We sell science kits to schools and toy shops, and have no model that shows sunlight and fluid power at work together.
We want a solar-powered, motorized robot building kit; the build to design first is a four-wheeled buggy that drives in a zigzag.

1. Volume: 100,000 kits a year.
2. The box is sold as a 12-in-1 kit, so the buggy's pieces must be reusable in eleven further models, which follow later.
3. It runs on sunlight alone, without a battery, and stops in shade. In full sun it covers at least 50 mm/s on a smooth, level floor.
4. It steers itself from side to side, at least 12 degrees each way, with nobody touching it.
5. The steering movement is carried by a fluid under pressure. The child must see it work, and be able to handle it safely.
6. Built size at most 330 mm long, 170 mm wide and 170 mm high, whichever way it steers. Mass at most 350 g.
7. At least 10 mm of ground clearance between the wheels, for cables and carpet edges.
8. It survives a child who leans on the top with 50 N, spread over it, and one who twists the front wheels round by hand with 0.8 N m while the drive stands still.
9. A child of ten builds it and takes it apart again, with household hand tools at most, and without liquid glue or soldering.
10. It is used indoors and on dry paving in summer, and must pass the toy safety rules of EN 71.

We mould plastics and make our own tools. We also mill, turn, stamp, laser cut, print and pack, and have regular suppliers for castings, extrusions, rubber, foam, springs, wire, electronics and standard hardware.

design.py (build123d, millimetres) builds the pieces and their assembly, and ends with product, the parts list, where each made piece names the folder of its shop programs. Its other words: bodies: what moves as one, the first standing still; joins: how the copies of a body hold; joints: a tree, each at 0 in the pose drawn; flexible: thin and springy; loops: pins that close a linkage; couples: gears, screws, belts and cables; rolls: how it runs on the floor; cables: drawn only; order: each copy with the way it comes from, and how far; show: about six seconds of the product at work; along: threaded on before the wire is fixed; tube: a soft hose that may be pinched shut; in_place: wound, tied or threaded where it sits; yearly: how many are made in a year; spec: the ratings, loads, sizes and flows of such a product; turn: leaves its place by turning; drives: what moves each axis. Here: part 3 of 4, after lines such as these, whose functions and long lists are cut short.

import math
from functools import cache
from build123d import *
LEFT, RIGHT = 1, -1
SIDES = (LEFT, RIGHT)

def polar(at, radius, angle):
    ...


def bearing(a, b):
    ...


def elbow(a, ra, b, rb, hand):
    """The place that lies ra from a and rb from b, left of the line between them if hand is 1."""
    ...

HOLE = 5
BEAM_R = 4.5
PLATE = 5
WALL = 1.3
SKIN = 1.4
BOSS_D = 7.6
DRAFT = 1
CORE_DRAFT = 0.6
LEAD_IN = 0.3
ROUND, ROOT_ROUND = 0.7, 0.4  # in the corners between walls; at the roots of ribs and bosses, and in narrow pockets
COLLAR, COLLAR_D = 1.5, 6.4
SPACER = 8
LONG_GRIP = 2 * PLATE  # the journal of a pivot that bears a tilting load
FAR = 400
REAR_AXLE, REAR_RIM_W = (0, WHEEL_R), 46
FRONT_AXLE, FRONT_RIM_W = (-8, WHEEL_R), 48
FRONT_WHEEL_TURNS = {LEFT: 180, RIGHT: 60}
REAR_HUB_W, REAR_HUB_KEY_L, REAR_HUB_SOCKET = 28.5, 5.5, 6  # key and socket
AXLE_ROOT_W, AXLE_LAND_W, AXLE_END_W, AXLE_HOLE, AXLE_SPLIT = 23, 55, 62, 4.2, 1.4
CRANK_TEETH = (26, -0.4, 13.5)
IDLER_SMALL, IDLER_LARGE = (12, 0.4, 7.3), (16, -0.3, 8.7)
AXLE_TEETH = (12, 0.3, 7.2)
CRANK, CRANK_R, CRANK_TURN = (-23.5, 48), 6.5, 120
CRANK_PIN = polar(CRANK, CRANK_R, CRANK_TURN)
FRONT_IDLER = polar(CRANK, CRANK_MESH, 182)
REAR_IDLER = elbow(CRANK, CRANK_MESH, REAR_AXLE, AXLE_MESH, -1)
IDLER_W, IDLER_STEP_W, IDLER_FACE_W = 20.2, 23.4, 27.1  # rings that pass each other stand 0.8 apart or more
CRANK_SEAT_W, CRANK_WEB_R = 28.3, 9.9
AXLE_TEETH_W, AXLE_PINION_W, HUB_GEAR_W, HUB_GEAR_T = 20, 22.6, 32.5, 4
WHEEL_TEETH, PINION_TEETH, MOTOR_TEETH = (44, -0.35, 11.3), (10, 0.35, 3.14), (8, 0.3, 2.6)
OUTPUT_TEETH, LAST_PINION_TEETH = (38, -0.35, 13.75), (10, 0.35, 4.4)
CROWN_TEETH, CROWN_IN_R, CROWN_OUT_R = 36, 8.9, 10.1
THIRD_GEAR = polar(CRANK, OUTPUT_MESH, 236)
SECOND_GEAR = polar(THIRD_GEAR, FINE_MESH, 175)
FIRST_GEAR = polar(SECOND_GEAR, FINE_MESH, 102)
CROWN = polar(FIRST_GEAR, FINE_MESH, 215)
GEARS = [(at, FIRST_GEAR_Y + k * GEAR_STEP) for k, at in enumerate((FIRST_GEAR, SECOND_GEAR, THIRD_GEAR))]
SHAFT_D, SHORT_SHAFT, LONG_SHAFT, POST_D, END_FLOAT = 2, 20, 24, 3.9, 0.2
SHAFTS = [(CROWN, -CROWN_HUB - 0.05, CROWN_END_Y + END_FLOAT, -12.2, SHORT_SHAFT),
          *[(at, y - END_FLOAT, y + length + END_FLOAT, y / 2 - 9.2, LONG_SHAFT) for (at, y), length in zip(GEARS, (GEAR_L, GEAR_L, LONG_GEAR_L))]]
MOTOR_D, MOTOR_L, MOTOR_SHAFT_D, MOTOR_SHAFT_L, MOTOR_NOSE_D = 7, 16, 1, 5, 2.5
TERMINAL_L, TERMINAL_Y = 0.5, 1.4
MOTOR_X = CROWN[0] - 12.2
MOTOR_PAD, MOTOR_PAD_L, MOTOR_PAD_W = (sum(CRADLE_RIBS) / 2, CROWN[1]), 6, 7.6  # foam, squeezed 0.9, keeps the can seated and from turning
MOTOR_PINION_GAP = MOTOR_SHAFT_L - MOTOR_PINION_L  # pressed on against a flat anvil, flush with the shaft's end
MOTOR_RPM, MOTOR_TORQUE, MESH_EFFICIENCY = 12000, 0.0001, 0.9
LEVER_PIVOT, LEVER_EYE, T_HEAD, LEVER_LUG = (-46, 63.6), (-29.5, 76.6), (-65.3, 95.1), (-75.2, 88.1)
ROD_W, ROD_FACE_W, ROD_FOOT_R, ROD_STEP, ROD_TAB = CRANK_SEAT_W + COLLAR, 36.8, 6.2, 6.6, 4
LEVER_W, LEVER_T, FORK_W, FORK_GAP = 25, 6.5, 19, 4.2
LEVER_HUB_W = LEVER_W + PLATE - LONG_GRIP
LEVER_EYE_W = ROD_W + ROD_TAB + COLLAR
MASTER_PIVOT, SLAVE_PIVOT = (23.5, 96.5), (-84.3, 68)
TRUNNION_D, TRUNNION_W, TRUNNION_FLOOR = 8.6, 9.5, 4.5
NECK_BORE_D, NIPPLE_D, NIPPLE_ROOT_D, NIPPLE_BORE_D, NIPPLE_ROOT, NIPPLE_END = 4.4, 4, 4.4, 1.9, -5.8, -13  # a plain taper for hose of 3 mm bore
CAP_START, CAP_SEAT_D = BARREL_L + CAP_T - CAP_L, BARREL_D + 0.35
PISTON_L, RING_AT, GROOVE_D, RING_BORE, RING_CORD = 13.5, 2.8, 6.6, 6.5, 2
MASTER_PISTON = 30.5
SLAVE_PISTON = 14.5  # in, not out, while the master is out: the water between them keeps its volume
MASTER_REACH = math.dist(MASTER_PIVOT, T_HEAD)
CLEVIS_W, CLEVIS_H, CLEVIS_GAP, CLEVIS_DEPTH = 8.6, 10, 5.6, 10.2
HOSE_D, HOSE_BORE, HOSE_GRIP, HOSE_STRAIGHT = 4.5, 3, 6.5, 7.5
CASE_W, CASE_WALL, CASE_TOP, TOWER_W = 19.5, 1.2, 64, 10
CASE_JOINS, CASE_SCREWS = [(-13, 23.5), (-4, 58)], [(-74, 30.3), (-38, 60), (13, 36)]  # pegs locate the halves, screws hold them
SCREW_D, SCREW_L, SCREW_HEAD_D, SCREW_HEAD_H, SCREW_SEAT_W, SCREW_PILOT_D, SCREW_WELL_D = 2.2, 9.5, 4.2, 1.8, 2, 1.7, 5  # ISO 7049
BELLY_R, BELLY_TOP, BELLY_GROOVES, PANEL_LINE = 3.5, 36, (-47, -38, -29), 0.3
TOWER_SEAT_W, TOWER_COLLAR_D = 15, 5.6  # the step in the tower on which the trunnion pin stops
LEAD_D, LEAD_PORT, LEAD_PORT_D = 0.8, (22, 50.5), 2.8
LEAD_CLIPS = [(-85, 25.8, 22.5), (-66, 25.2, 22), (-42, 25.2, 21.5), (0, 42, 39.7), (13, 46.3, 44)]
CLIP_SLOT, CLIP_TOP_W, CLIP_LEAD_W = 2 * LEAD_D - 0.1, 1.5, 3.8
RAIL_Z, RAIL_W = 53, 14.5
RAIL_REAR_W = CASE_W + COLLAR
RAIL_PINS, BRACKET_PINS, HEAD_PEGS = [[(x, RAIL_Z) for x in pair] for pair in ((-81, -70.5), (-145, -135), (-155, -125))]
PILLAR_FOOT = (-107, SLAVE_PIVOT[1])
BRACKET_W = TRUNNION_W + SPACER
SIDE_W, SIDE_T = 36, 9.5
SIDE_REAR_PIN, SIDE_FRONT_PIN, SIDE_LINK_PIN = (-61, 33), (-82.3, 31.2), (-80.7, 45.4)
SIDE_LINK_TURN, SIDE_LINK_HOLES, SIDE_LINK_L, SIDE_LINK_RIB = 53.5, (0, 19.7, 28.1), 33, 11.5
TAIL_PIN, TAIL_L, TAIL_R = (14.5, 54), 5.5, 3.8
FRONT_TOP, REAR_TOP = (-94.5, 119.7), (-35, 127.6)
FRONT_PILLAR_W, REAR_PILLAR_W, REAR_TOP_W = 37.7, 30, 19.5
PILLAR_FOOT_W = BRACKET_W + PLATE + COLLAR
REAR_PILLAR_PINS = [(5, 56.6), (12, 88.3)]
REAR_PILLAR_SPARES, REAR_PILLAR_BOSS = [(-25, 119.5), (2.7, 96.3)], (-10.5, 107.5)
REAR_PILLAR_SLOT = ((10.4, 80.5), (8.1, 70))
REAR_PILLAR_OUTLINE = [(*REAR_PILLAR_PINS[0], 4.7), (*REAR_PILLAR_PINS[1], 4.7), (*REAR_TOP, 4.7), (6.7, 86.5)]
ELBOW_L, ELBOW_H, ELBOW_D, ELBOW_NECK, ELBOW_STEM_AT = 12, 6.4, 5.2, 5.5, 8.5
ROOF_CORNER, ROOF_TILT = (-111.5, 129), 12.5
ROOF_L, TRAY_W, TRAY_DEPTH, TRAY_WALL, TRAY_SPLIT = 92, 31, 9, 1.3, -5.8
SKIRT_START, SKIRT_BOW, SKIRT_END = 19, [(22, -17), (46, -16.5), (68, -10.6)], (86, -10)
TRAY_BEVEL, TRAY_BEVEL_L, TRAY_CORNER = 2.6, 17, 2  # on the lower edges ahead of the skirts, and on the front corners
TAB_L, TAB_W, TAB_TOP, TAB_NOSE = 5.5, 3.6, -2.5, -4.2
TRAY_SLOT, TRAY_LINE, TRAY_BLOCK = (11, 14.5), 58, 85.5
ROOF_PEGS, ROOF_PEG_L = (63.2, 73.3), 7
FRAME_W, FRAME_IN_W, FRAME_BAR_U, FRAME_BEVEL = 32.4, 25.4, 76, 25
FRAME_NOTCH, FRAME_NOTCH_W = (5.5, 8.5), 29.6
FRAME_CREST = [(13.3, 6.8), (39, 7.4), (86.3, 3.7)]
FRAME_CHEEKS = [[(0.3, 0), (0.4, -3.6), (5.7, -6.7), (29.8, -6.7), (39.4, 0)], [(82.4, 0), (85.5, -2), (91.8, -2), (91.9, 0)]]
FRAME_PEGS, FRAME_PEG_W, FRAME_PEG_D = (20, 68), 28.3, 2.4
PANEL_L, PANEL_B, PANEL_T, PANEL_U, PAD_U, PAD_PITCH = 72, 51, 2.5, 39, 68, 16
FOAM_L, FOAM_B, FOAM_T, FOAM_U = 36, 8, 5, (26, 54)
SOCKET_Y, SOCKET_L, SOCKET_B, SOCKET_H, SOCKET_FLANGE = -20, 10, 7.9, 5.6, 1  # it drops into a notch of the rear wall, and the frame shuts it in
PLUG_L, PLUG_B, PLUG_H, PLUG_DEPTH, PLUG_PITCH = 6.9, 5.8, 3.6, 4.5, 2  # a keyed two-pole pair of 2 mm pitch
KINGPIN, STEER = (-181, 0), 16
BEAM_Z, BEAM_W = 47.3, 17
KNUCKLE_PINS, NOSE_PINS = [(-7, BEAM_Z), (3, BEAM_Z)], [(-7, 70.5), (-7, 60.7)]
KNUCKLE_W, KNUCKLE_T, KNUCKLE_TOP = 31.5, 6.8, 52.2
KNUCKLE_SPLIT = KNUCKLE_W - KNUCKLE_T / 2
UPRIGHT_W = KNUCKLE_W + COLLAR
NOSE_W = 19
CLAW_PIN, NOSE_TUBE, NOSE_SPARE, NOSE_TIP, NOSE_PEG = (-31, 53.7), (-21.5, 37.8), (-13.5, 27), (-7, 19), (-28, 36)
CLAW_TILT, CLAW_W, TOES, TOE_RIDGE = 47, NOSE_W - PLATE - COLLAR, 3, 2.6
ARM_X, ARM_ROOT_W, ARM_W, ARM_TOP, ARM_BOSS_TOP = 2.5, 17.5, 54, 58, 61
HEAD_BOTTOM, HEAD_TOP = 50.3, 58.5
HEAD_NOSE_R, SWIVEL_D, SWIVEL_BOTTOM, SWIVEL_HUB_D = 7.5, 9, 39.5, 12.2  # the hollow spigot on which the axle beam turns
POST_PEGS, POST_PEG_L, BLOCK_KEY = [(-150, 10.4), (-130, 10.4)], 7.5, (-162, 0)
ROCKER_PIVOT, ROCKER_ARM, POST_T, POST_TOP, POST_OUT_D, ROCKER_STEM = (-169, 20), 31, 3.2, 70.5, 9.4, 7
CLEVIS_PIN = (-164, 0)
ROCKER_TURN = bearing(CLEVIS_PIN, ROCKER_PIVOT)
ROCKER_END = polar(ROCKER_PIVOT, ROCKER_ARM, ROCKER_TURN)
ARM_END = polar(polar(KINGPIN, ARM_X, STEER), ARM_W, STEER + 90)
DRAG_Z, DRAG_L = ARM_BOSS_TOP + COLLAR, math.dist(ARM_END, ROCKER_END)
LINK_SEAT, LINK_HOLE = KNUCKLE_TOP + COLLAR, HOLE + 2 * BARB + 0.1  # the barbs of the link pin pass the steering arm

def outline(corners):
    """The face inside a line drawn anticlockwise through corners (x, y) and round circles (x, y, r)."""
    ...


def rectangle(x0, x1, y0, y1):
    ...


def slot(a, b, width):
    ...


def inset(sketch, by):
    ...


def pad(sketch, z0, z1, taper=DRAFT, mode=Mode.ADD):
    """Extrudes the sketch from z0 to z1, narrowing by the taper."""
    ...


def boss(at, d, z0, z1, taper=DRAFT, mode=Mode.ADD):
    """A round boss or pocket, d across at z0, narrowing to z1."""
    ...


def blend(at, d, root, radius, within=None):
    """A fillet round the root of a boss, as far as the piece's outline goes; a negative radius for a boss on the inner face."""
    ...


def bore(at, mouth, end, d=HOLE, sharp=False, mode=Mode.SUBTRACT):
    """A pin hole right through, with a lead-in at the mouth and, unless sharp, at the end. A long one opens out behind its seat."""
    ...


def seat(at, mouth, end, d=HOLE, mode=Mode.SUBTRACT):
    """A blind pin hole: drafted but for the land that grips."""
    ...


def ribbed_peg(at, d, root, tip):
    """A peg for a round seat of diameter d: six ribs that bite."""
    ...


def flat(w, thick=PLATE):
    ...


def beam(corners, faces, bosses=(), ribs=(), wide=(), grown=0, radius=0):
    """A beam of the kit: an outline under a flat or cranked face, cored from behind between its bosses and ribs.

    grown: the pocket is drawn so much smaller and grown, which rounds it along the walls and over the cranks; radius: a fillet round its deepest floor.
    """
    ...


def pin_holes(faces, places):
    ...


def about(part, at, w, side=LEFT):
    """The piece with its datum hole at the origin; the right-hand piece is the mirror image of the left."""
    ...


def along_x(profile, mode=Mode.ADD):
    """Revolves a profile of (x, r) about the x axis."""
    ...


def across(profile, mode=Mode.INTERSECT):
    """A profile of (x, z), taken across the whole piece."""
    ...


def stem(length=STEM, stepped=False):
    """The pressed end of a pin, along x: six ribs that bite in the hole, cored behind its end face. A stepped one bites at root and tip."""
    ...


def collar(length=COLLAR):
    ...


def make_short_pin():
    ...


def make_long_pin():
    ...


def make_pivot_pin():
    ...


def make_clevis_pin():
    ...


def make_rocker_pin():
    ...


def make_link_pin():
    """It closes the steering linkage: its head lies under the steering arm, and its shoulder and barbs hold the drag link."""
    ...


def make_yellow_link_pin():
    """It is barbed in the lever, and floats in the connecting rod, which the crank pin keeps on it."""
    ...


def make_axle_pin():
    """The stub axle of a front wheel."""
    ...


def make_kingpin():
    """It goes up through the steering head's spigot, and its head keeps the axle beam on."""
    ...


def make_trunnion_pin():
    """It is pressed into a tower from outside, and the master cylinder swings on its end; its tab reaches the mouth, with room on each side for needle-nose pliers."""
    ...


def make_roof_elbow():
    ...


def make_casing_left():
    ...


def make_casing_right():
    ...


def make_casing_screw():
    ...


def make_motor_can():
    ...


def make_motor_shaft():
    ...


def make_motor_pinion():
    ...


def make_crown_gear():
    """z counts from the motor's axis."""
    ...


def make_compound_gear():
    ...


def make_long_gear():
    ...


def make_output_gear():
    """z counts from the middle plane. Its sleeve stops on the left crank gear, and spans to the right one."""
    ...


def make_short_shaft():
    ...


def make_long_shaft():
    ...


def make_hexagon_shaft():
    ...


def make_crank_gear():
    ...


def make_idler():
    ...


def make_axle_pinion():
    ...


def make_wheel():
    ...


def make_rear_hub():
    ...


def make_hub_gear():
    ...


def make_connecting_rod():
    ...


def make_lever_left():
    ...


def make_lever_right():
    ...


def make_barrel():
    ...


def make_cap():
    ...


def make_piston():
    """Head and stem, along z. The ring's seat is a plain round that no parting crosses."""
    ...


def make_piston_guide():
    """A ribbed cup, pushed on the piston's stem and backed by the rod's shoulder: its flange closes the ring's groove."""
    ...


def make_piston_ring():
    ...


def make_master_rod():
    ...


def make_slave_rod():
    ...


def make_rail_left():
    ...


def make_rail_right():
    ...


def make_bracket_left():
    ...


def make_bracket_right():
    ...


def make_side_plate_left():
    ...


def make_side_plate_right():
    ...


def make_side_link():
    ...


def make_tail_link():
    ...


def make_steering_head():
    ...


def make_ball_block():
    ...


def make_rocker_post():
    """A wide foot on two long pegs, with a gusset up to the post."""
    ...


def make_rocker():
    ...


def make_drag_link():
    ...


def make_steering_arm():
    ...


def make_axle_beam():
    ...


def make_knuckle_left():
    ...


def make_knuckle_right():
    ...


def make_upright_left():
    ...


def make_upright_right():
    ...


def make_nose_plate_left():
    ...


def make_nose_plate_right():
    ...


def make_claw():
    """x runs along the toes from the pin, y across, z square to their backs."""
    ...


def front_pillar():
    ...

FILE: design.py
def make_front_pillar_left():
    return about(front_pillar(), PILLAR_FOOT, PILLAR_FOOT_W)


def make_front_pillar_right():
    return about(front_pillar(), PILLAR_FOOT, PILLAR_FOOT_W, RIGHT)


@cache
def rear_pillar():
    faces, holes, inner = flat(REAR_PILLAR_W), [*REAR_PILLAR_PINS, *REAR_PILLAR_SPARES], REAR_PILLAR_W - PLATE
    with BuildPart() as part:
        beam(REAR_PILLAR_OUTLINE, faces, [*holes, REAR_PILLAR_BOSS], [(REAR_PILLAR_SLOT[1], REAR_PILLAR_PINS[1], BOSS_D)], [(REAR_TOP, 9.6)])
        chamfer(part.edges().group_by(Axis.Z)[-1], 0.3)
        boss(REAR_TOP, 2 * BEAM_R, inner, REAR_TOP_W)
        boss(REAR_PILLAR_BOSS, BOSS_D + 0.4, REAR_PILLAR_W, REAR_PILLAR_W + 3)
        blend(REAR_PILLAR_BOSS, BOSS_D + 0.4, REAR_PILLAR_W, 1.5, inset(outline(REAR_PILLAR_OUTLINE), 0.45))
        pin_holes(faces, holes)
        bore(REAR_TOP, REAR_TOP_W, REAR_PILLAR_W)
        bore(REAR_PILLAR_BOSS, inner, REAR_PILLAR_W + 3)
        pad(slot(*REAR_PILLAR_SLOT, HOLE), REAR_PILLAR_W, inner, mode=Mode.SUBTRACT)
    return part.part


def make_rear_pillar_left():
    return about(rear_pillar(), REAR_PILLAR_PINS[0], REAR_PILLAR_W)


def make_rear_pillar_right():
    return about(rear_pillar(), REAR_PILLAR_PINS[0], REAR_PILLAR_W, RIGHT)


def on_roof(at):
    """(u, v) of a place in the side view."""
    return polar((0, 0), math.dist(ROOF_CORNER, at), bearing(ROOF_CORNER, at) - ROOF_TILT)


ROOF_MOUNTS = [(FRONT_TOP, FRONT_PILLAR_W - PLATE), (REAR_TOP, REAR_TOP_W)]
TRAY_FLOOR = TRAY_WALL - TRAY_DEPTH


def tray_plan():
    return outline([(TRAY_CORNER, -TRAY_W), (ROOF_L, -TRAY_W), (ROOF_L, TRAY_W), (TRAY_CORNER, TRAY_W), (0, TRAY_W - TRAY_CORNER), (0, TRAY_CORNER - TRAY_W)])


def tray_bevels(sunk, end):
    with BuildPart() as wedges:
        with BuildSketch(Plane.YZ.offset(-1)):
            foot = TRAY_W - TRAY_BEVEL - sunk
            Polygon((foot - 1, -TRAY_DEPTH - 1), (foot + TRAY_DEPTH, -TRAY_DEPTH - 1), (foot + TRAY_DEPTH, 0), align=None)
        extrude(amount=end + 1)
        mirror(about=Plane.XZ)
    return wedges.part


def tray_well():
    with BuildPart() as well:
        pad(inset(tray_plan(), TRAY_WALL + 0.1), 0, TRAY_FLOOR)
        fillet(well.edges() - well.edges().group_by(Axis.Z)[-1], ROUND)
        add(tray_bevels(1.8, FRAME_PEGS[0]), mode=Mode.SUBTRACT)
    return well.part


def make_tray():
    plan = tray_plan()
    with BuildPart() as between:
        pad(rectangle(-5, ROOF_L + 5, 1.8 - TRAY_W, TRAY_W - 1.8), -TRAY_DEPTH, -20, -DRAFT)
        fillet(between.edges().filter_by(Axis.X).group_by(Axis.Z)[-1], ROUND)
    with BuildPart() as skirts:
        pad(plan, TRAY_SPLIT, -20)
        add(between.part, mode=Mode.SUBTRACT)
        with BuildSketch(Plane.XZ):
            with BuildLine():
                ThreePointArc(*SKIRT_BOW)
                Polyline(SKIRT_BOW[-1], SKIRT_END, (SKIRT_END[0] + 2, -TRAY_DEPTH), (ROOF_L - 1.2, -TRAY_DEPTH), (ROOF_L + 2, TRAY_SPLIT), (-2, TRAY_SPLIT),
                         (1.2, -TRAY_DEPTH), (SKIRT_START, -TRAY_DEPTH), SKIRT_BOW[0])
            make_face()
        extrude(amount=FAR, both=True, mode=Mode.INTERSECT)
    with BuildPart() as tab:
        for v in (0, -TRAY_DEPTH):
            pad(rectangle(-TAB_L, 1.3, -TAB_W, TAB_W), TRAY_SPLIT, v)
        across([(-TAB_L - 1, -TRAY_DEPTH), (2, -TRAY_DEPTH), (2, TAB_TOP), (0, TAB_TOP), (-TAB_L - 1, TAB_NOSE)])
        pad(rectangle(WALL - TAB_L, 0, WALL - TAB_W, TAB_W - WALL), -TRAY_DEPTH, TAB_NOSE - WALL, mode=Mode.SUBTRACT)
    with BuildPart() as side_peg:
        collar(1.3)
        add(stem(ROOF_PEG_L + 0.5))
    with BuildPart() as tray:
        pad(plan, TRAY_SPLIT, 0)
        add([skirts.part, tab.part])
        add([tray_bevels(0, TRAY_BEVEL_L), tray_well()], mode=Mode.SUBTRACT)
        for way in SIDES:
            side = way * TRAY_W
            for v in (FRAME_CHEEKS[1][1][1], -TRAY_DEPTH):  # the corner block under the frame's rear cheek
                pad(rectangle(TRAY_BLOCK, ROOF_L - 0.1, *sorted((side - way, way * FRAME_W))), TRAY_SPLIT, v)
            for v in (0, SKIRT_BOW[0][1]):
                pad(outline([polar((TRAY_LINE, side), PANEL_LINE + 0.1, 90 * k) for k in range(4)]), TRAY_SPLIT, v, -CORE_DRAFT, Mode.SUBTRACT)
            pad(rectangle(*TRAY_SLOT, *sorted((side - way * TRAY_BEVEL, side + way))), -TRAY_DEPTH, -6.7, mode=Mode.SUBTRACT)
            add([Pos(u, side - way * 0.5, TRAY_SPLIT) * Rot(0, 0, way * 90) * side_peg.part for u in ROOF_PEGS])
            for u in FRAME_PEGS:
                boss((u, way * FRAME_PEG_W), FRAME_PEG_D + 2.4, TRAY_FLOOR, 0)
                seat((u, way * FRAME_PEG_W), 0, -PLATE, FRAME_PEG_D)
            for top, w in ROOF_MOUNTS:
                u, v = on_roof(top)
                at, mouth = (u, way * (w - ELBOW_STEM_AT)), v + ELBOW_H / 2
                boss(at, BOSS_D + 0.2, -TRAY_DEPTH, mouth)
                boss(at, BOSS_D + 0.2, TRAY_FLOOR, TRAY_FLOOR + 3)
                if top == REAR_TOP:  # the front ones lean on the bevels
                    blend(at, BOSS_D + 0.2, -TRAY_DEPTH, -ROUND)
                    blend(at, BOSS_D + 0.2, TRAY_FLOOR, ROUND)
                bore(at, mouth, TRAY_FLOOR + 3)
        pad(rectangle(ROOF_L - 3, ROOF_L + 1, SOCKET_Y - SOCKET_B / 2 - 0.05, SOCKET_Y + SOCKET_B / 2 + 0.05), -SOCKET_H, 0, -DRAFT, Mode.SUBTRACT)
    return tray.part


def make_frame():
    nose, tail = 0.3, ROOF_L - 0.1
    plan = outline([(nose, -FRAME_W), (tail, -FRAME_W), (tail, FRAME_W), (nose, FRAME_W), (nose, FRAME_IN_W), (FRAME_BAR_U, FRAME_IN_W),
                    (FRAME_BAR_U, -FRAME_IN_W), (nose, -FRAME_IN_W)])

    def crest(sunk):
        with BuildPart() as prism:
            with BuildSketch(Plane.XZ):
                with BuildLine():
                    ThreePointArc(*[(u, v - sunk) for u, v in FRAME_CREST])
                    Polyline((FRAME_CREST[-1][0], FRAME_CREST[-1][1] - sunk), (ROOF_L + 1, 2.3 - sunk), (ROOF_L + 1, -3), (-1, -3), (-1, 1 - sunk),
                             (2.9, 1.4 - sunk), (10, 6 - sunk), (FRAME_CREST[0][0], FRAME_CREST[0][1] - sunk))
                make_face()
            extrude(amount=FAR, both=True)
        return prism.part

    with BuildPart() as hollow:
        pad(inset(plan, 1.5), 0, 8, 5)
        add(crest(SKIN), mode=Mode.INTERSECT)
        for u in FRAME_PEGS:
            pad(rectangle(u - 1.8, u + 1.8, -FRAME_W, FRAME_W), 8, 0, mode=Mode.SUBTRACT)
        pad(rectangle(84, ROOF_L, -8, 8), 8, 0, mode=Mode.SUBTRACT)
        pad(rectangle(-5, FRAME_BAR_U + 1.4, -FRAME_IN_W - 1.4, FRAME_IN_W + 1.4), 0.6, 8, -FRAME_BEVEL, Mode.SUBTRACT)
        pad(rectangle(-5, FRAME_NOTCH[1] + 1, -FRAME_W, FRAME_W), 8, 2.2, mode=Mode.SUBTRACT)
    with BuildPart() as frame:
        pad(plan, 0, 8, 5)
        add(crest(0), mode=Mode.INTERSECT)
        pad(rectangle(-5, FRAME_BAR_U, -FRAME_IN_W, FRAME_IN_W), 0.6, 8, -FRAME_BEVEL, Mode.SUBTRACT)
        add(hollow.part, mode=Mode.SUBTRACT)
        pad(rectangle(85.5, ROOF_L + 1, -6.5, 6.5), 0, 8, -DRAFT, Mode.SUBTRACT)  # notch for the tails of other builds
        for way in SIDES:
            pad(rectangle(*FRAME_NOTCH, way * FRAME_NOTCH_W - 0.8, way * FRAME_NOTCH_W + 0.8), 3.7, 8, -DRAFT, Mode.SUBTRACT)
            for profile in FRAME_CHEEKS:
                with BuildPart(mode=Mode.PRIVATE) as cheek:
                    pad(rectangle(nose, tail, *sorted((way * TRAY_W, way * FRAME_W))), 0, -7)
                    across(profile)
                add(cheek.part)
            for u in FRAME_PEGS:
                ribbed_peg((u, way * FRAME_PEG_W), FRAME_PEG_D, 0, -4.5)
    return frame.part


def make_solar_panel():
    with BuildPart() as panel:
        pad(rectangle(-PANEL_L / 2, PANEL_L / 2, -PANEL_B / 2, PANEL_B / 2), 0, PANEL_T, 0)
        fillet(panel.edges().filter_by(Axis.Z), 1)
        pad(rectangle(-1, 1, 1 - PANEL_B / 2, PANEL_B / 2 - 1), PANEL_T, PANEL_T - 0.2, 0, Mode.SUBTRACT)  # bus bar
        for way in SIDES:
            boss((PAD_U - PANEL_U, way * PAD_PITCH / 2), 4, 0, -0.3, 0)  # solder pads
    return panel.part

def plug_body(mode=Mode.ADD, play=0):
    """The plug's housing with its key, along x from the floor of the socket."""
    pad(rectangle(0, PLUG_L, -PLUG_B / 2 - play, PLUG_B / 2 + play), -PLUG_H / 2 - play, PLUG_H / 2 + play, 0, mode)
    pad(rectangle(0, PLUG_L, -0.6 - play, 0.6 + play), 0, PLUG_H / 2 + 0.5 + play, 0, mode)


def make_panel_socket():
    """Its two flanges straddle the tray's rear wall."""
    back, half = PLUG_DEPTH - SOCKET_L, SOCKET_H / 2
    with BuildPart() as socket:
        pad(rectangle(back, PLUG_DEPTH, -SOCKET_B / 2, SOCKET_B / 2), -half, half, 0)
        for face in (PLUG_DEPTH, PLUG_DEPTH - SOCKET_FLANGE - TRAY_WALL - 0.4):
            pad(rectangle(face - SOCKET_FLANGE, face, -SOCKET_B / 2 - 1, SOCKET_B / 2 + 1), -half, half, 0)
        plug_body(Mode.SUBTRACT, -0.02)
    return socket.part


def make_motor_plug():
    with BuildPart() as plug:
        plug_body()
        chamfer(plug.edges().group_by(Axis.X)[0].filter_by(Axis.Z).sort_by(SortBy.LENGTH)[-2:], LEAD_IN)
        pad(rectangle(PLUG_L - 1, PLUG_L, -PLUG_B / 2 - 0.6, PLUG_B / 2 + 0.6), -PLUG_H / 2, PLUG_H / 2, 0)  # finger grips
    return plug.part


def foam(length):
    with BuildPart() as strip:
        pad(rectangle(-FOAM_B / 2, FOAM_B / 2, -length / 2, length / 2), 0, FOAM_T, 0)
    return strip.part


def make_foam_strip():
    return foam(FOAM_L)


def make_motor_pad():
    return foam(MOTOR_PAD_L)


# ======================================================================== where the copies stand
CARRIER = Pos(*KINGPIN) * Rot(0, 0, STEER)
ROOF = Pos(ROOF_CORNER[0], 0, ROOF_CORNER[1]) * Rot(0, -ROOF_TILT, 0)
CHASSIS = Location()
UP, DOWN = Vector(0, 0, 1), Vector(0, 0, -1)


def spot(at, w=0, side=LEFT, frame=CHASSIS):
    return (frame * Pos(at[0], -side * w, at[1])).position


def outward(side, frame=CHASSIS):
    return spot((0, 0), 1, side, frame) - spot((0, 0), 0, side, frame)


def flank(at, w, side, frame=CHASSIS):
    """Place of a piece that has a left and a right hand."""
    return frame * Location(Plane(spot(at, w, side), (1, 0, 0), (0, -1, 0)))


def facing(at, w, side, turn=0, frame=CHASSIS):
    """Place of a piece that serves both sides: its z looks outward, its x is turned in the side view."""
    return frame * Location(Plane(spot(at, w, side), spot(polar((0, 0), 1, turn)), (0, -side, 0)))


def pin_place(origin, way):
    """Place of a pin whose collar starts at origin."""
    return Location(Plane(origin, way, (1, 0, 0) if abs(way.Z) > 0.5 else (0, 0, 1)))


def meshed(a, count_a, turn_a, b, count_b):
    """How the gear at b is turned when its teeth stand in the gaps of the gear at a."""
    line = bearing(a, b)
    return line + 180 - (180 - (line - turn_a) * count_a) / count_b


FRONT_IDLER_TURN, REAR_IDLER_TURN = (meshed(CRANK, CRANK_TEETH[0], CRANK_TURN, at, IDLER_SMALL[0]) for at in (FRONT_IDLER, REAR_IDLER))
AXLE_TURN = meshed(REAR_IDLER, IDLER_LARGE[0], REAR_IDLER_TURN, REAR_AXLE, AXLE_TEETH[0]) % (360 / AXLE_TEETH[0])
TURNS = {CRANK: CRANK_TURN}
for wheel_at, pinion_at in zip((CRANK, THIRD_GEAR, SECOND_GEAR, FIRST_GEAR), (THIRD_GEAR, SECOND_GEAR, FIRST_GEAR, CROWN)):
    TURNS[pinion_at] = meshed(wheel_at, (OUTPUT_TEETH if wheel_at == CRANK else WHEEL_TEETH)[0], TURNS[wheel_at], pinion_at, PINION_TEETH[0])
MOTOR_TURN = ((180 - TURNS[CROWN]) * CROWN_TEETH + 180) / MOTOR_TEETH[0]
MOTOR = Location(Plane((MOTOR_X, 0, CROWN[1]), (0, -1, 0), (1, 0, 0)))
MASTER_WAY = spot(polar((0, 0), 1, bearing(MASTER_PIVOT, T_HEAD)))
MASTER = Location(Plane(spot(MASTER_PIVOT), MASTER_WAY, (0, 1, 0)))
SLAVE = Location(Plane(spot(SLAVE_PIVOT), (-1, 0, 0), (0, 1, 0)))
CYLINDERS = [(MASTER, MASTER_PISTON), (SLAVE, SLAVE_PISTON)]
ALONG_X = Rot(0, 90, 0)
SOCKET = ROOF * Pos(ROOF_L + 0.1 + SOCKET_FLANGE - PLUG_DEPTH, SOCKET_Y, -SOCKET_H / 2)
NUMBER = {LEFT: 1, RIGHT: 2}


def make_hose():
    """As it lies: stretched over the master's nipple, in a loop behind the towers, and forward over the casing to the slave's."""
    free, wall = NIPPLE_END - 2.5, (HOSE_D - HOSE_BORE) / 2
    start, bend, end = (MASTER * Pos(free)).position, (MASTER * Pos(free - HOSE_STRAIGHT)).position, (SLAVE * Pos(free)).position
    lean = bearing(T_HEAD, MASTER_PIVOT)
    with BuildPart() as cuff:
        tip, root = NIPPLE_D / 2 - 0.05, NIPPLE_ROOT_D / 2 - 0.07
        along_x([(free, HOSE_BORE / 2), (NIPPLE_END - 0.3, tip - 0.1), (NIPPLE_END + 0.3, tip), (NIPPLE_END + HOSE_GRIP, root), (NIPPLE_END + HOSE_GRIP, root + 0.6),
                 (NIPPLE_END - 0.3, tip + 0.6), (free, HOSE_BORE / 2 + wall)])
    with BuildPart() as hose:
        with BuildLine(Plane.XZ) as way:
            run = Line((start.X, start.Z), (bend.X, bend.Z))
            loop = JernArc(run @ 1, run % 1, (bend.Z - end.Z) / (1 + math.cos(math.radians(lean))), -180 - lean)
            Line(loop @ 1, (end.X, end.Z))
        with BuildSketch(Plane(start, z_dir=-MASTER_WAY)):
            Circle(HOSE_D / 2)
            Circle(HOSE_BORE / 2, mode=Mode.SUBTRACT)
        sweep(path=way.line)
        add([place * cuff.part for place, _ in CYLINDERS])
    return hose.part


def copy_of(piece, side):
    """The copy of a piece on that side; a name that ends in a space takes the hand."""
    return f"{piece}{'left' if side == LEFT else 'right'}-1" if piece.endswith(" ") else f"{piece}-{NUMBER[side]}"


def both(first, second, places, w, frame=CHASSIS, way=1):
    """Pins on both flanks that are pressed into first, and take second."""
    return [(pin_place(spot(at, w, side, frame), outward(side, frame) * way), copy_of(first, side), copy_of(second, side)) for side in SIDES for at in places]


PINS = {
    "Short pin": [
        *both("Casing ", "Rail ", RAIL_PINS, CASE_W),
        *both("Casing ", "Side plate ", [SIDE_FRONT_PIN], SIDE_W - SIDE_T - COLLAR),
        *both("Casing ", "Rear pillar ", REAR_PILLAR_PINS, REAR_PILLAR_W - PLATE - COLLAR),
        *both("Casing ", "Tail link", [TAIL_PIN], CASE_W),
        *both("Rail ", "Bracket ", BRACKET_PINS, RAIL_W + PLATE),
        *both("Bracket ", "Front pillar ", [PILLAR_FOOT], BRACKET_W + PLATE),
        *both("Side plate ", "Side link", [SIDE_LINK_PIN], SIDE_W),
        *both("Knuckle ", "Upright ", KNUCKLE_PINS, KNUCKLE_W, CARRIER),
        *both("Nose plate ", "Upright ", NOSE_PINS, KNUCKLE_W, CARRIER),
        (pin_place(spot(NOSE_TUBE, COLLAR / 2, RIGHT, CARRIER), outward(LEFT, CARRIER)), "Nose plate right-1", "Nose plate left-1"),
        (pin_place(spot(CLAW_PIN, NOSE_W - PLATE, LEFT, CARRIER), outward(RIGHT, CARRIER)), "Nose plate left-1", "Claw-1"),
    ],
    "Long pin": [
        *both("Casing ", "Side plate ", [SIDE_REAR_PIN], SIDE_W - PLATE - SPACER),
        *[(pin_place(spot(SLAVE_PIVOT, TRUNNION_W, side), outward(side)), "Barrel-2", copy_of("Bracket ", side)) for side in SIDES],
    ],
    "Pivot pin": [(pin_place((*ROCKER_END, DRAG_Z + PLATE + COLLAR), DOWN), "Rocker-1", "Drag link-1")],
    "Rocker pin": [(pin_place((*ROCKER_PIVOT, POST_TOP + COLLAR), DOWN), "Rocker-1", "Rocker post-1")],
    "Axle pin": both("Knuckle ", "Hub gear", [FRONT_AXLE], KNUCKLE_W, CARRIER),
    "Blue pivot pin": [*both("Casing ", "Front idler", [FRONT_IDLER], CASE_W), *both("Casing ", "Rear idler", [REAR_IDLER], CASE_W)],
    "Lever pin": both("Casing ", "Lever ", [LEVER_PIVOT], LEVER_HUB_W - COLLAR),
    "Grey pivot pin": both("Crank gear", "Connecting rod", [CRANK_PIN], CRANK_SEAT_W),
}
PIN_LIST = [(f"{kind}-{k + 1}", first, second) for kind, rows in PINS.items() for k, (_, first, second) in enumerate(rows)]

if __name__ == "__main__":
    short_pin, long_pin, pivot_pin, roof_elbow = make_short_pin(), make_long_pin(), make_pivot_pin(), make_roof_elbow()
    wheel, hub_gear, idler, crank_gear, axle_pinion = make_wheel(), make_hub_gear(), make_idler(), make_crank_gear(), make_axle_pinion()
    short_gear, long_shaft, hexagon_shaft, connecting_rod = make_compound_gear(), make_long_shaft(), make_hexagon_shaft(), make_connecting_rod()
    barrel, trunnion_pin, cap, piston, piston_ring, foam_strip = make_barrel(), make_trunnion_pin(), make_cap(), make_piston(), make_piston_ring(), make_foam_strip()
    side_link, tail_link, steering_arm, rear_hub, casing_screw = make_side_link(), make_tail_link(), make_steering_arm(), make_rear_hub(), make_casing_screw()
    clevis_pin, axle_pin, yellow_link_pin, piston_guide = make_clevis_pin(), make_axle_pin(), make_yellow_link_pin(), make_piston_guide()
    assembly = Compound(children=[
        flank(CRANK, 0, LEFT) * make_casing_left(),  # Casing left-1
        flank(CRANK, 0, RIGHT) * make_casing_right(),  # Casing right-1
        *[facing(at, SCREW_SEAT_W, RIGHT) * casing_screw for at in CASE_SCREWS],  # Casing screw
        MOTOR * make_motor_can(),  # Motor can-1
        facing(MOTOR_PAD, -MOTOR_PAD_W, LEFT, 90) * make_motor_pad(),  # Motor pad-1
        MOTOR * make_motor_shaft(),  # Motor shaft-1
        MOTOR * Pos(0, 0, MOTOR_PINION_GAP) * Rot(0, 0, -MOTOR_TURN) * make_motor_pinion(),  # Motor pinion-1
        facing(CROWN, 0, RIGHT, TURNS[CROWN]) * make_crown_gear(),  # Crown gear-1
        *[facing(at, y, RIGHT, TURNS[at]) * short_gear for at, y in GEARS[:-1]],  # Compound gear
        facing(*GEARS[-1], RIGHT, TURNS[THIRD_GEAR]) * make_long_gear(),  # Long gear-1
        facing(CRANK, 0, RIGHT, CRANK_TURN) * make_output_gear(),  # Output gear-1
        facing(CROWN, SHAFTS[0][3], RIGHT) * make_short_shaft(),  # Short shaft-1
        *[facing(at, start, RIGHT) * long_shaft for at, _, _, start, _ in SHAFTS[1:]],  # Long shaft
        facing(CRANK, 0, LEFT, CRANK_TURN) * hexagon_shaft,  # Hexagon shaft-1
        facing(REAR_AXLE, 0, LEFT, AXLE_TURN) * hexagon_shaft,  # Hexagon shaft-2
        *[facing(CRANK, CASE_W, side, CRANK_TURN) * crank_gear for side in SIDES],  # Crank gear
        *[facing(FRONT_IDLER, IDLER_W, side, FRONT_IDLER_TURN) * idler for side in SIDES],  # Front idler
        *[facing(REAR_IDLER, IDLER_W, side, REAR_IDLER_TURN) * idler for side in SIDES],  # Rear idler
        *[facing(REAR_AXLE, CASE_W, side, AXLE_TURN) * axle_pinion for side in SIDES],  # Axle pinion
        *[facing(REAR_AXLE, REAR_HUB_W, side, AXLE_TURN) * rear_hub for side in SIDES],  # Rear hub
        *[facing(REAR_AXLE, REAR_RIM_W, side, AXLE_TURN) * wheel for side in SIDES],  # Wheel
        *[facing(FRONT_AXLE, FRONT_RIM_W, side, FRONT_WHEEL_TURNS[side], CARRIER) * wheel for side in SIDES],  # Wheel
        *[facing(FRONT_AXLE, HUB_GEAR_W, side, FRONT_WHEEL_TURNS[LEFT], CARRIER) * hub_gear for side in SIDES],  # Hub gear
        *[facing(CRANK_PIN, ROD_W, side, bearing(CRANK_PIN, LEVER_EYE)) * connecting_rod for side in SIDES],  # Connecting rod
        flank(LEVER_PIVOT, LEVER_W, LEFT) * make_lever_left(),  # Lever left-1
        flank(LEVER_PIVOT, LEVER_W, RIGHT) * make_lever_right(),  # Lever right-1
        *[place * barrel for place, _ in CYLINDERS],  # Barrel
        *[pin_place(spot(MASTER_PIVOT, TOWER_SEAT_W + COLLAR, side), -outward(side)) * trunnion_pin for side in SIDES],  # Trunnion pin
        *[place * Pos(CAP_START) * ALONG_X * Rot(0, 0, 90) * cap for place, _ in CYLINDERS],  # Cap
        MASTER * Pos(MASTER_PISTON) * Rot(90, 0, 0) * ALONG_X * piston,  # Piston-1
        SLAVE * Pos(SLAVE_PISTON) * ALONG_X * piston,  # Piston-2
        *[place * Pos(x) * ALONG_X * piston_guide for place, x in CYLINDERS],  # Piston guide
        *[place * Pos(x + RING_AT) * ALONG_X * piston_ring for place, x in CYLINDERS],  # Piston ring
        Location() * make_hose(),  # Hose-1
        MASTER * Pos(MASTER_PISTON + PISTON_L) * Rot(90, 0, 0) * make_master_rod(),  # Master rod-1
        SLAVE * Pos(SLAVE_PISTON + PISTON_L) * make_slave_rod(),  # Slave rod-1
        flank(RAIL_PINS[1], RAIL_REAR_W, LEFT) * make_rail_left(),  # Rail left-1
        flank(RAIL_PINS[1], RAIL_REAR_W, RIGHT) * make_rail_right(),  # Rail right-1
        flank(SLAVE_PIVOT, BRACKET_W, LEFT) * make_bracket_left(),  # Bracket left-1
        flank(SLAVE_PIVOT, BRACKET_W, RIGHT) * make_bracket_right(),  # Bracket right-1
        flank(SIDE_REAR_PIN, SIDE_W, LEFT) * make_side_plate_left(),  # Side plate left-1
        flank(SIDE_REAR_PIN, SIDE_W, RIGHT) * make_side_plate_right(),  # Side plate right-1
        *[facing(SIDE_LINK_PIN, SIDE_W + COLLAR, side, SIDE_LINK_TURN) * side_link for side in SIDES],  # Side link
        *[facing(TAIL_PIN, CASE_W + COLLAR, side) * tail_link for side in SIDES],  # Tail link
        Pos(*KINGPIN, RAIL_Z) * make_steering_head(),  # Steering head-1
        flank((BLOCK_KEY[0], HEAD_BOTTOM), 0, LEFT) * make_ball_block(),  # Ball block-1
        Pos(*ROCKER_PIVOT, HEAD_TOP) * make_rocker_post(),  # Rocker post-1
        Pos(*ROCKER_PIVOT, POST_TOP + COLLAR) * Rot(0, 0, ROCKER_TURN) * make_rocker(),  # Rocker-1
        Pos(*ARM_END, DRAG_Z) * Rot(0, 0, bearing(ARM_END, ROCKER_END)) * make_drag_link(),  # Drag link-1
        pin_place((*CLEVIS_PIN, SLAVE_PIVOT[1] + CLEVIS_H / 2 + COLLAR), DOWN) * clevis_pin,  # Clevis pin-1
        pin_place((*KINGPIN, SWIVEL_BOTTOM), UP) * make_kingpin(),  # Kingpin-1
        CARRIER * Pos(0, 0, BEAM_Z) * make_axle_beam(),  # Axle beam-1
        flank(FRONT_AXLE, KNUCKLE_SPLIT, LEFT, CARRIER) * make_knuckle_left(),  # Knuckle left-1
        flank(FRONT_AXLE, KNUCKLE_SPLIT, RIGHT, CARRIER) * make_knuckle_right(),  # Knuckle right-1
        flank(KNUCKLE_PINS[0], UPRIGHT_W, LEFT, CARRIER) * make_upright_left(),  # Upright left-1
        flank(KNUCKLE_PINS[0], UPRIGHT_W, RIGHT, CARRIER) * make_upright_right(),  # Upright right-1
        flank(NOSE_PINS[0], KNUCKLE_W, LEFT, CARRIER) * make_nose_plate_left(),  # Nose plate left-1
        flank(NOSE_PINS[0], KNUCKLE_W, RIGHT, CARRIER) * make_nose_plate_right(),  # Nose plate right-1
        CARRIER * Pos(spot(CLAW_PIN)) * Rot(0, -CLAW_TILT, 0) * make_claw(),  # Claw-1
        *[CARRIER * Pos(spot((ARM_X, KNUCKLE_TOP), KNUCKLE_SPLIT, side)) * Rot(0, 0, -side * 90) * steering_arm for side in SIDES],  # Steering arm
        flank(PILLAR_FOOT, PILLAR_FOOT_W, LEFT) * make_front_pillar_left(),  # Front pillar left-1
        flank(PILLAR_FOOT, PILLAR_FOOT_W, RIGHT) * make_front_pillar_right(),  # Front pillar right-1
        flank(REAR_PILLAR_PINS[0], REAR_PILLAR_W, LEFT) * make_rear_pillar_left(),  # Rear pillar left-1
        flank(REAR_PILLAR_PINS[0], REAR_PILLAR_W, RIGHT) * make_rear_pillar_right(),  # Rear pillar right-1
        *[Pos(spot(at, w, side)) * Rot(0, -ROOF_TILT, 0) * Rot(0, 0, side * 90) * Rot(90, 0, 0) * roof_elbow for at, w in ROOF_MOUNTS for side in SIDES],  # Roof elbow
        ROOF * make_tray(),  # Tray-1
        ROOF * make_frame(),  # Frame-1
        *[ROOF * Pos(u, 0, TRAY_FLOOR) * foam_strip for u in FOAM_U],  # Foam strip
        ROOF * Pos(PANEL_U, 0, TRAY_FLOOR + FOAM_T) * make_solar_panel(),  # Solar panel-1
        SOCKET * make_panel_socket(),  # Panel socket-1
        SOCKET * make_motor_plug(),  # Motor plug-1
        *[row[0] * short_pin for row in PINS["Short pin"]],  # Short pin
        *[row[0] * long_pin for row in PINS["Long pin"]],  # Long pin
        PINS["Pivot pin"][0][0] * pivot_pin,  # Pivot pin-1
        PINS["Rocker pin"][0][0] * make_rocker_pin(),  # Rocker pin-1
        *[row[0] * axle_pin for row in PINS["Axle pin"]],  # Axle pin
        *[row[0] * pivot_pin for row in PINS["Blue pivot pin"]],  # Blue pivot pin
        *[row[0] * clevis_pin for row in PINS["Lever pin"]],  # Lever pin
        *[row[0] * pivot_pin for row in PINS["Grey pivot pin"]],  # Grey pivot pin
        *[pin_place(spot(LEVER_EYE, ROD_W + ROD_TAB, side), outward(side)) * yellow_link_pin for side in SIDES],  # Yellow link pin
        pin_place((*ARM_END, LINK_SEAT), UP) * make_link_pin(),  # Link pin-1
    ])


# ======================================================================== the product
def pose(crank):
    """How far lever, master barrel, pistons, rocker, drag link and steering have moved when the crank has turned so far."""
    eye = elbow(LEVER_PIVOT, math.dist(LEVER_PIVOT, LEVER_EYE), polar(CRANK, CRANK_R, CRANK_TURN + crank), math.dist(CRANK_PIN, LEVER_EYE), 1)
    swing = bearing(LEVER_PIVOT, eye) - bearing(LEVER_PIVOT, LEVER_EYE)
    head = polar(LEVER_PIVOT, math.dist(LEVER_PIVOT, T_HEAD), bearing(LEVER_PIVOT, T_HEAD) + swing)
    tilt, travel = bearing(head, MASTER_PIVOT) - bearing(T_HEAD, MASTER_PIVOT), MASTER_REACH - math.dist(MASTER_PIVOT, head)
    rock = bearing((CLEVIS_PIN[0] - travel, 0), ROCKER_PIVOT) - ROCKER_TURN
    end = polar(ROCKER_PIVOT, ROCKER_ARM, ROCKER_TURN + rock)
    arm = elbow(KINGPIN, math.dist(KINGPIN, ARM_END), end, DRAG_L, 1)
    return swing, tilt, travel, rock, bearing(arm, end) - bearing(ARM_END, ROCKER_END) - rock, bearing(KINGPIN, arm) - bearing(KINGPIN, ARM_END)


LEVER_RANGE, BARREL_RANGE, STROKE, ROCKER_RANGE, DRAG_RANGE, STEER_RANGE = (
    [round(min(run) - 0.05, 1), round(max(run) + 0.05, 1)] for run in zip(*map(pose, range(360))))
STAGE, LAST_STAGE = WHEEL_TEETH[0] / PINION_TEETH[0], OUTPUT_TEETH[0] / LAST_PINION_TEETH[0]
CRANK_RATIO = CROWN_TEETH / MOTOR_TEETH[0] * STAGE**3 * LAST_STAGE  # 1457:1, and 504:1 to the wheels
# The crank gets 86 mN m, and 120 stalled. In mid-stroke the water and the master's ring take 49, the pump's pins 8 and rolling 10.
# Rings that have stood break away one after the other, as the hose gives between them: 110 at three times their running drag.
CRANK_TORQUE = MOTOR_TORQUE * CRANK_RATIO * MESH_EFFICIENCY**5
RUNNING_BAR, HAND_BAR = 0.3, 4  # in the water as it steers, and when a hand forces the front wheels round
BLUE, YELLOW, GREY, DARK, ORANGE = "#2450a4 plastic", "#f2d23c plastic", "#d4d2d4 plastic", "#77757a plastic", "#f08020 plastic"
POM = "acetal (POM)"
MOTOR_NAME = "coreless DC motor 7 x 16, shaft 1, 1.5 V 0.15 A, 12000 rpm"
ACROSS, HANDS = (0, -1, 0), {LEFT: "left", RIGHT: "right"}
TOES_WAY = outward(LEFT, CARRIER)


def moulded(finish, *names, material="ABS", folder=None):
    """Entries for pieces of one colour; a name that ends in a space stands for a left and a right piece."""
    names = [name + hand for name in names for hand in (HANDS.values() if name.endswith(" ") else [""])]
    return {name: {"folder": folder or name.lower().replace(" ", "_"), "material": material, "finish": finish} for name in names}


def pair(*pieces):
    return [copy_of(piece, side) for piece in pieces for side in SIDES]


def pins(first, second=""):
    """The pins that are pressed into the copy first and take a copy whose name begins with second."""
    return [pin for pin, a, b in PIN_LIST if a == first and b.startswith(second)]


def with_pins(*copies):
    return [*copies, *(pin for copy in copies for pin in pins(copy))]


def hinge(name, on, at, axis=ACROSS, **more):
    return {"name": name, "type": "hinge", "on": on, "moves": name, "at": at, "axis": axis, **more}


def mesh(follows, drive, ratio, follower, driver):
    return {"follows": follows, "drive": drive, "ratio": ratio, "between": [follower, driver]}


def put(copies, way=None, travel=12):
    return {"put": [copies] if isinstance(copies, str) else copies, **({"from": way, "travel": travel} if way is not None else {})}


def group(name, steps, way, travel):
    return [{"group": name, "steps": steps}, put("@" + name, way, travel)]


def pinned(first, second, side, frame=CHASSIS, travel=14):
    """Steps that press the pins into first from outside, and push second onto them."""
    first, second = copy_of(first, side), copy_of(second, side)
    return [put(pins(first, second), outward(side, frame), 8), put(second, outward(side, frame), travel)]


def cylinder_steps(name, number, way):
    """Cap over the rod, ring and guide onto the piston, that onto the rod, and all into the barrel."""
    piston_steps = [put(f"Piston-{number}"), put(f"Piston ring-{number}", way, 14), put(f"Piston guide-{number}", way, 12)]
    rod_steps = [put(f"{name} rod-1"), put(f"Cap-{number}", -way, 40), *group(f"{name} piston", piston_steps, -way, 12)]
    return [put(f"Barrel-{number}"), *group(f"{name} plunger", rod_steps, way, 45)]


def gear_steps(side):
    """The outer gears of one side. The left pinion and crank take their shafts first, as far as these go.

    Each rear idler goes on with its dot toward the axle, in the same gap of the pinion, so that both cranks mesh in phase.
    """
    out, case = outward(side), copy_of("Casing ", side)

    def on_shaft(piece, shaft):
        gear = copy_of(piece, side)
        return group(f"{piece.lower()} with shaft", [put(gear), put(shaft, -out, 20)], out, 65) if side == LEFT else [put(gear, out, 22)]

    return [*on_shaft("Axle pinion", "Hexagon shaft-2"), put(pins(case), out, 14), put(copy_of("Front idler", side), out), put(copy_of("Rear idler", side), out, 25),
            *on_shaft("Crank gear", "Hexagon shaft-1")]


def pump_steps(side):
    out = outward(side)
    return [put(pins(copy_of("Crank gear", side)), out), put(copy_of("Connecting rod", side), out),
            *group(f"lever {HANDS[side]}", [put(copy_of("Lever ", side)), put(copy_of("Yellow link pin", side), -out, 30)], out, 30)]


def wheel_steps(side):
    hub, out = copy_of("Hub gear", side), outward(side, CARRIER)
    return [put(pins(copy_of("Knuckle ", side), hub), out), *group(f"front wheel {HANDS[side]}", [put(hub), put(f"Wheel-{NUMBER[side] + 2}", out, 30)], out, 36)]


def body_steps(side):
    out, front, rear = outward(side), copy_of("Front pillar ", side), copy_of("Rear pillar ", side)
    return [put(copy_of("Side plate ", side), out, 16), *pinned("Side plate ", "Side link", side), put(copy_of("Tail link", side), out),
            put(pins(copy_of("Bracket ", side)), out),
            *group(f"front pillar {HANDS[side]}", [put(front), put(f"Roof elbow-{NUMBER[side]}", -out)], out, 25),
            *group(f"rear pillar {HANDS[side]}", [put(rear), put(f"Roof elbow-{NUMBER[side] + 2}", -out)], out, 30)]


def on(place, x, y, z, *along):
    """A point of a lead and its direction there, both in the coordinates of a place."""
    return ["frame", (place * Pos(x, y, z)).position, (place * Pos(along)).position - place.position]


def panel_lead(finish, way):
    """From its pad under the panel to the socket."""
    return {"d": LEAD_D, "finish": finish, "through": [
        on(ROOF, PAD_U, way * PAD_PITCH / 2, TRAY_FLOOR + FOAM_T - 0.7, 1, -0.3, 0), on(ROOF, 77.5 + way, SOCKET_Y / 2 + 2 * way, -3.5, 0.1, -1, 0),
        on(SOCKET, PLUG_DEPTH - SOCKET_L, way * PLUG_PITCH / 2, 0, 1, 0, 0)]}


def motor_lead(finish, way):
    """From the plug, down behind the towers, in at the port, and through the clips to the motor."""
    y, d, tail = way * TERMINAL_Y, way * LEAD_D / 2, MOTOR_X - MOTOR_L - TERMINAL_L
    clips = [on(CHASSIS, x, -CLIP_LEAD_W, z + d, -1, 0, 0) for x, z, _ in reversed(LEAD_CLIPS)]
    return {"d": LEAD_D, "finish": finish, "through": [
        on(SOCKET, PLUG_L, way * PLUG_PITCH / 2, 0, 1, 0, 0),
        on(CHASSIS, 2 + d, -20 + d, 141.5, 1, 0.1, -0.6), on(CHASSIS, 21 + d, -13 + d, 121, 0.6, 0.35, -1), on(CHASSIS, 35 + d, -6.5 + d, 102, 0.3, 0.15, -1),
        on(CHASSIS, 35 + d, -5 + d, 64, -0.1, 0.1, -1), on(CHASSIS, LEAD_PORT[0], 0, LEAD_PORT[1] + d, -1, -0.1, -0.3), *clips[:2],
        on(CHASSIS, -22, -CLIP_LEAD_W, 29.5 + d, -1, 0, -0.5), *clips[2:],
        on(CHASSIS, tail - 3.2 + d, y - 1, CROWN[1] - 7, 0, 0.1, 1), on(CHASSIS, tail, y, CROWN[1], 1, 0, 0)]}


product = {
    "name": "Solar and hydraulic 12-in-1 robot kit, built as the buggy",
    "yearly": 100000,
    "pieces": {
        **moulded(BLUE, "Casing ", "Rail ", "Steering head", "Nose plate ", "Claw", "Drag link", "Front pillar ", "Rear pillar ", "Tray"),
        **moulded(YELLOW, "Connecting rod", "Lever ", "Master rod", "Slave rod", "Piston", "Piston guide", "Bracket ", "Tail link", "Ball block", "Rocker post", "Knuckle ", "Upright ", "Frame"),
        **moulded(GREY, "Wheel", "Rear hub", "Side plate ", "Side link", "Axle beam", "Steering arm", "Rocker"),
        **moulded(GREY, "Crank gear", "Axle pinion", material=POM),
        **moulded(GREY, "Hub gear", material="PA6"),
        **moulded("#8c8a90 plastic", "Cap", material=POM),
        **moulded(YELLOW, "Front idler", "Rear idler", material="PA6", folder="idler"),
        **moulded(YELLOW, "Motor pinion", material=POM),
        **moulded("#d02820 plastic", "Crown gear", material=POM),
        **moulded(ORANGE, "Compound gear", "Long gear", "Output gear", material=POM),
        **moulded("#30b4d8 clear plastic", "Barrel", material="PC"),
        **moulded(DARK, "Short pin", "Long pin", "Pivot pin", "Link pin", "Clevis pin", "Rocker pin", "Axle pin", "Kingpin", "Trunnion pin", "Roof elbow", material=POM),
        **moulded(BLUE, "Lever pin", material=POM, folder="clevis_pin"),
        **moulded(BLUE, "Blue pivot pin", material=POM, folder="pivot_pin"),
        **moulded(GREY, "Grey pivot pin", material=POM, folder="pivot_pin"),
        **moulded(YELLOW, "Yellow link pin", material=POM),
        "Hexagon shaft": {"folder": "hexagon_shaft", "material": "steel C45", "finish": "nickel"},  # unleaded, for a toy; drawn to h9
        "Foam strip": {"folder": "foam_strip", "material": "foam", "finish": "black foam"},
        "Motor pad": {"folder": "motor_pad", "material": "foam", "finish": "black foam"},
        "Short shaft": {"bought": f"ISO2338 {SHAFT_D}x{SHORT_SHAFT}"},
        "Long shaft": {"bought": f"ISO2338 {SHAFT_D}x{LONG_SHAFT}"},
        "Casing screw": {"bought": f"TAPPING {SCREW_D}x{SCREW_L}"},
        "Hose": {"bought": f"hose {HOSE_BORE} x {HOSE_D}, 186 long", "material": "soft PVC", "finish": "#6cc4e8 plastic", "tube": HOSE_D, "flexible": True, "grams": 2},
        "Panel socket": {"bought": "two-pole panel socket, 2 mm pitch, 2 A, keyed", "material": "nylon, tinned brass contacts", "finish": "white plastic", "grams": 0.4},
        "Motor plug": {"bought": "two-pole crimp plug, 2 mm pitch, 2 A, keyed", "material": "nylon, tinned brass contacts", "finish": "white plastic", "grams": 0.2},
        "Piston ring": {"bought": f"ORING {RING_BORE}x{RING_CORD}", "material": "silicone, 40 Shore A, greased", "finish": "black rubber"},
        "Motor can": {"bought": MOTOR_NAME, "material": "steel, nickel plated", "finish": "nickel", "grams": 2.5},
        "Motor shaft": {"bought": MOTOR_NAME, "material": "stainless steel", "finish": "steel", "grams": 0.15},
        "Solar panel": {"bought": "solar panel 1.5 V 0.2 A, 72 x 51 x 2.5, epoxy", "material": "silicon on fibreglass", "finish": "#1c2030 plastic", "grams": 15},
    },
    "bodies": {
        "frame": ["Casing left-1", "Casing right-1"],
        "motor": ["Motor shaft-1", "Motor pinion-1"],
        "crown": ["Crown gear-1"],
        "gear 1": ["Compound gear-1"], "gear 2": ["Compound gear-2"], "gear 3": ["Long gear-1"],
        "crank": ["Hexagon shaft-1", "Output gear-1", *with_pins(*pair("Crank gear"))],
        **{f"{end.lower()} idler {HANDS[side]}": [copy_of(f"{end} idler", side)] for end in ("Front", "Rear") for side in SIDES},
        "rear axle": ["Hexagon shaft-2", *pair("Axle pinion", "Rear hub", "Wheel")],
        **{f"rod {HANDS[side]}": [copy_of("Connecting rod", side)] for side in SIDES},
        **{f"lever {HANDS[side]}": [copy_of("Lever ", side), copy_of("Yellow link pin", side)] for side in SIDES},
        "master barrel": ["Barrel-1", "Cap-1"],
        "master piston": ["Master rod-1", "Piston-1", "Piston guide-1", "Piston ring-1"],
        "slave piston": ["Slave rod-1", "Piston-2", "Piston guide-2", "Piston ring-2", "Clevis pin-1"],
        "rocker": with_pins("Rocker-1"),
        "drag link": ["Drag link-1", "Link pin-1"],
        "steering": with_pins("Axle beam-1", "Claw-1", *pair("Knuckle ", "Upright ", "Nose plate ", "Steering arm")),
        **{f"front wheel {HANDS[side]}": [copy_of("Hub gear", side), f"Wheel-{NUMBER[side] + 2}"] for side in SIDES},
    },
    "joins": [
        *[[pin, first, "press"] for pin, first, _ in PIN_LIST],
        *[[pin, second, "press" if pin.startswith(("Short", "Long")) else "snap"] for pin, _, second in PIN_LIST],
        ["Casing left-1", "Casing right-1", "press"], ["Motor pinion-1", "Motor shaft-1", "press"], ["Output gear-1", "Hexagon shaft-1", "press"],
        *[[shaft, "Casing left-1", "press"] for shaft in ("Short shaft-1", "Long shaft-1", "Long shaft-2", "Long shaft-3")],
        *[[gear, "Hexagon shaft-1", "press"] for gear in pair("Crank gear")],
        *[[gear, "Hexagon shaft-2", "press"] for gear in pair("Axle pinion")],
        *[[hub, f"Wheel-{k + 1}", "press"] for k, hub in enumerate(pair("Rear hub", "Hub gear"))],
        *[[copy_of("Axle pinion", side), copy_of("Rear hub", side), "press"] for side in SIDES],
        *[[copy_of("Yellow link pin", side), copy_of("Lever ", side), "snap"] for side in SIDES],
        ["Link pin-1", "Drag link-1", "snap"], ["Kingpin-1", "Steering head-1", "snap"],
        *[["Hose-1", barrel_copy, "press"] for barrel_copy in pair("Barrel")], ["Motor plug-1", "Panel socket-1", "press"],
        *[join for k, name in ((1, "Master"), (2, "Slave")) for join in ([f"{name} rod-1", f"Piston-{k}", "snap"], [f"Cap-{k}", f"Barrel-{k}", "snap"])],
        *[[guide, piston_copy, "press"] for guide, piston_copy in zip(pair("Piston guide"), pair("Piston"))],
        *[[copy_of("Trunnion pin", side), copy_of("Casing ", side), "press"] for side in SIDES],
        ["Clevis pin-1", "Slave rod-1", "snap"],
        *[["Steering head-1", other, "press"] for other in (*pair("Rail "), "Rocker post-1", "Ball block-1")],
        *[[copy_of("Knuckle ", side), other, "press"] for side in SIDES for other in ("Axle beam-1", copy_of("Steering arm", side))],
        *[[f"Roof elbow-{k + 1}", other, "press"] for k, pillar in enumerate(pair("Front pillar ", "Rear pillar ")) for other in (pillar, "Tray-1")],
        ["Frame-1", "Tray-1", "press"],
        *[[strip, other, "glue"] for strip in pair("Foam strip") for other in ("Tray-1", "Solar panel-1")],  # the foam is self-adhesive on both faces
        *[["Motor pad-1", other, "glue"] for other in ("Casing right-1", "Motor can-1")],
    ],

    "joints": [
        hinge("crank", "frame", spot(CRANK)),
        hinge("motor", "frame", MOTOR.position, (1, 0, 0)),
        hinge("crown", "frame", spot(CROWN)),
        *[hinge(f"gear {k + 1}", "frame", spot(at, y, RIGHT)) for k, (at, y) in enumerate(GEARS)],
        *[hinge(f"{end} idler {HANDS[side]}", "frame", spot(at, IDLER_STEP_W, side)) for end, at in (("front", FRONT_IDLER), ("rear", REAR_IDLER)) for side in SIDES],
        hinge("rear axle", "frame", spot(REAR_AXLE)),
        *[hinge(f"rod {HANDS[side]}", "crank", spot(CRANK_PIN, ROD_W + PLATE / 2, side)) for side in SIDES],
        *[hinge(f"lever {HANDS[side]}", "frame", spot(LEVER_PIVOT, LEVER_HUB_W + LONG_GRIP / 2, side), range=LEVER_RANGE) for side in SIDES],
        hinge("master barrel", "frame", spot(MASTER_PIVOT), range=BARREL_RANGE, flexes="Hose-1"),  # it swings on its trunnions, and the hose's loop bends with it
        {"name": "master piston", "type": "slide", "on": "master barrel", "moves": "master piston", "at": (MASTER * Pos(MASTER_PISTON + RING_AT)).position,
         "axis": -MASTER_WAY, "range": STROKE},
        {"name": "slave piston", "type": "slide", "on": "frame", "moves": "slave piston", "at": (SLAVE * Pos(SLAVE_PISTON + RING_AT)).position,
         "axis": (-1, 0, 0), "range": STROKE},
        hinge("rocker", "frame", (*ROCKER_PIVOT, POST_TOP - LONG_GRIP / 2), UP, range=ROCKER_RANGE),
        hinge("drag link", "rocker", (*ROCKER_END, DRAG_Z + PLATE / 2), UP, range=DRAG_RANGE),
        hinge("steering", "frame", (*KINGPIN, BEAM_Z - PLATE / 2), UP, range=STEER_RANGE),
        *[hinge(f"front wheel {HANDS[side]}", "steering", spot(FRONT_AXLE, AXLE_LAND_W, side, CARRIER), TOES_WAY) for side in SIDES],
    ],
    "loops": [
        *[{"between": [f"rod {HANDS[side]}", f"lever {HANDS[side]}"], "at": spot(LEVER_EYE, LEVER_EYE_W + PLATE / 2, side), "axis": ACROSS} for side in SIDES],
        *[{"between": ["master piston", f"lever {HANDS[side]}"], "at": spot(T_HEAD, FORK_W - LEVER_T / 2, side), "axis": ACROSS} for side in SIDES],
        {"between": ["rocker", "slave piston"], "type": "slot", "at": (*CLEVIS_PIN, SLAVE_PIVOT[1]), "axis": UP, "along": (*polar((0, 0), 1, ROCKER_TURN), 0)},
        {"between": ["drag link", "steering"], "at": (*ARM_END, ARM_TOP), "axis": UP},
    ],
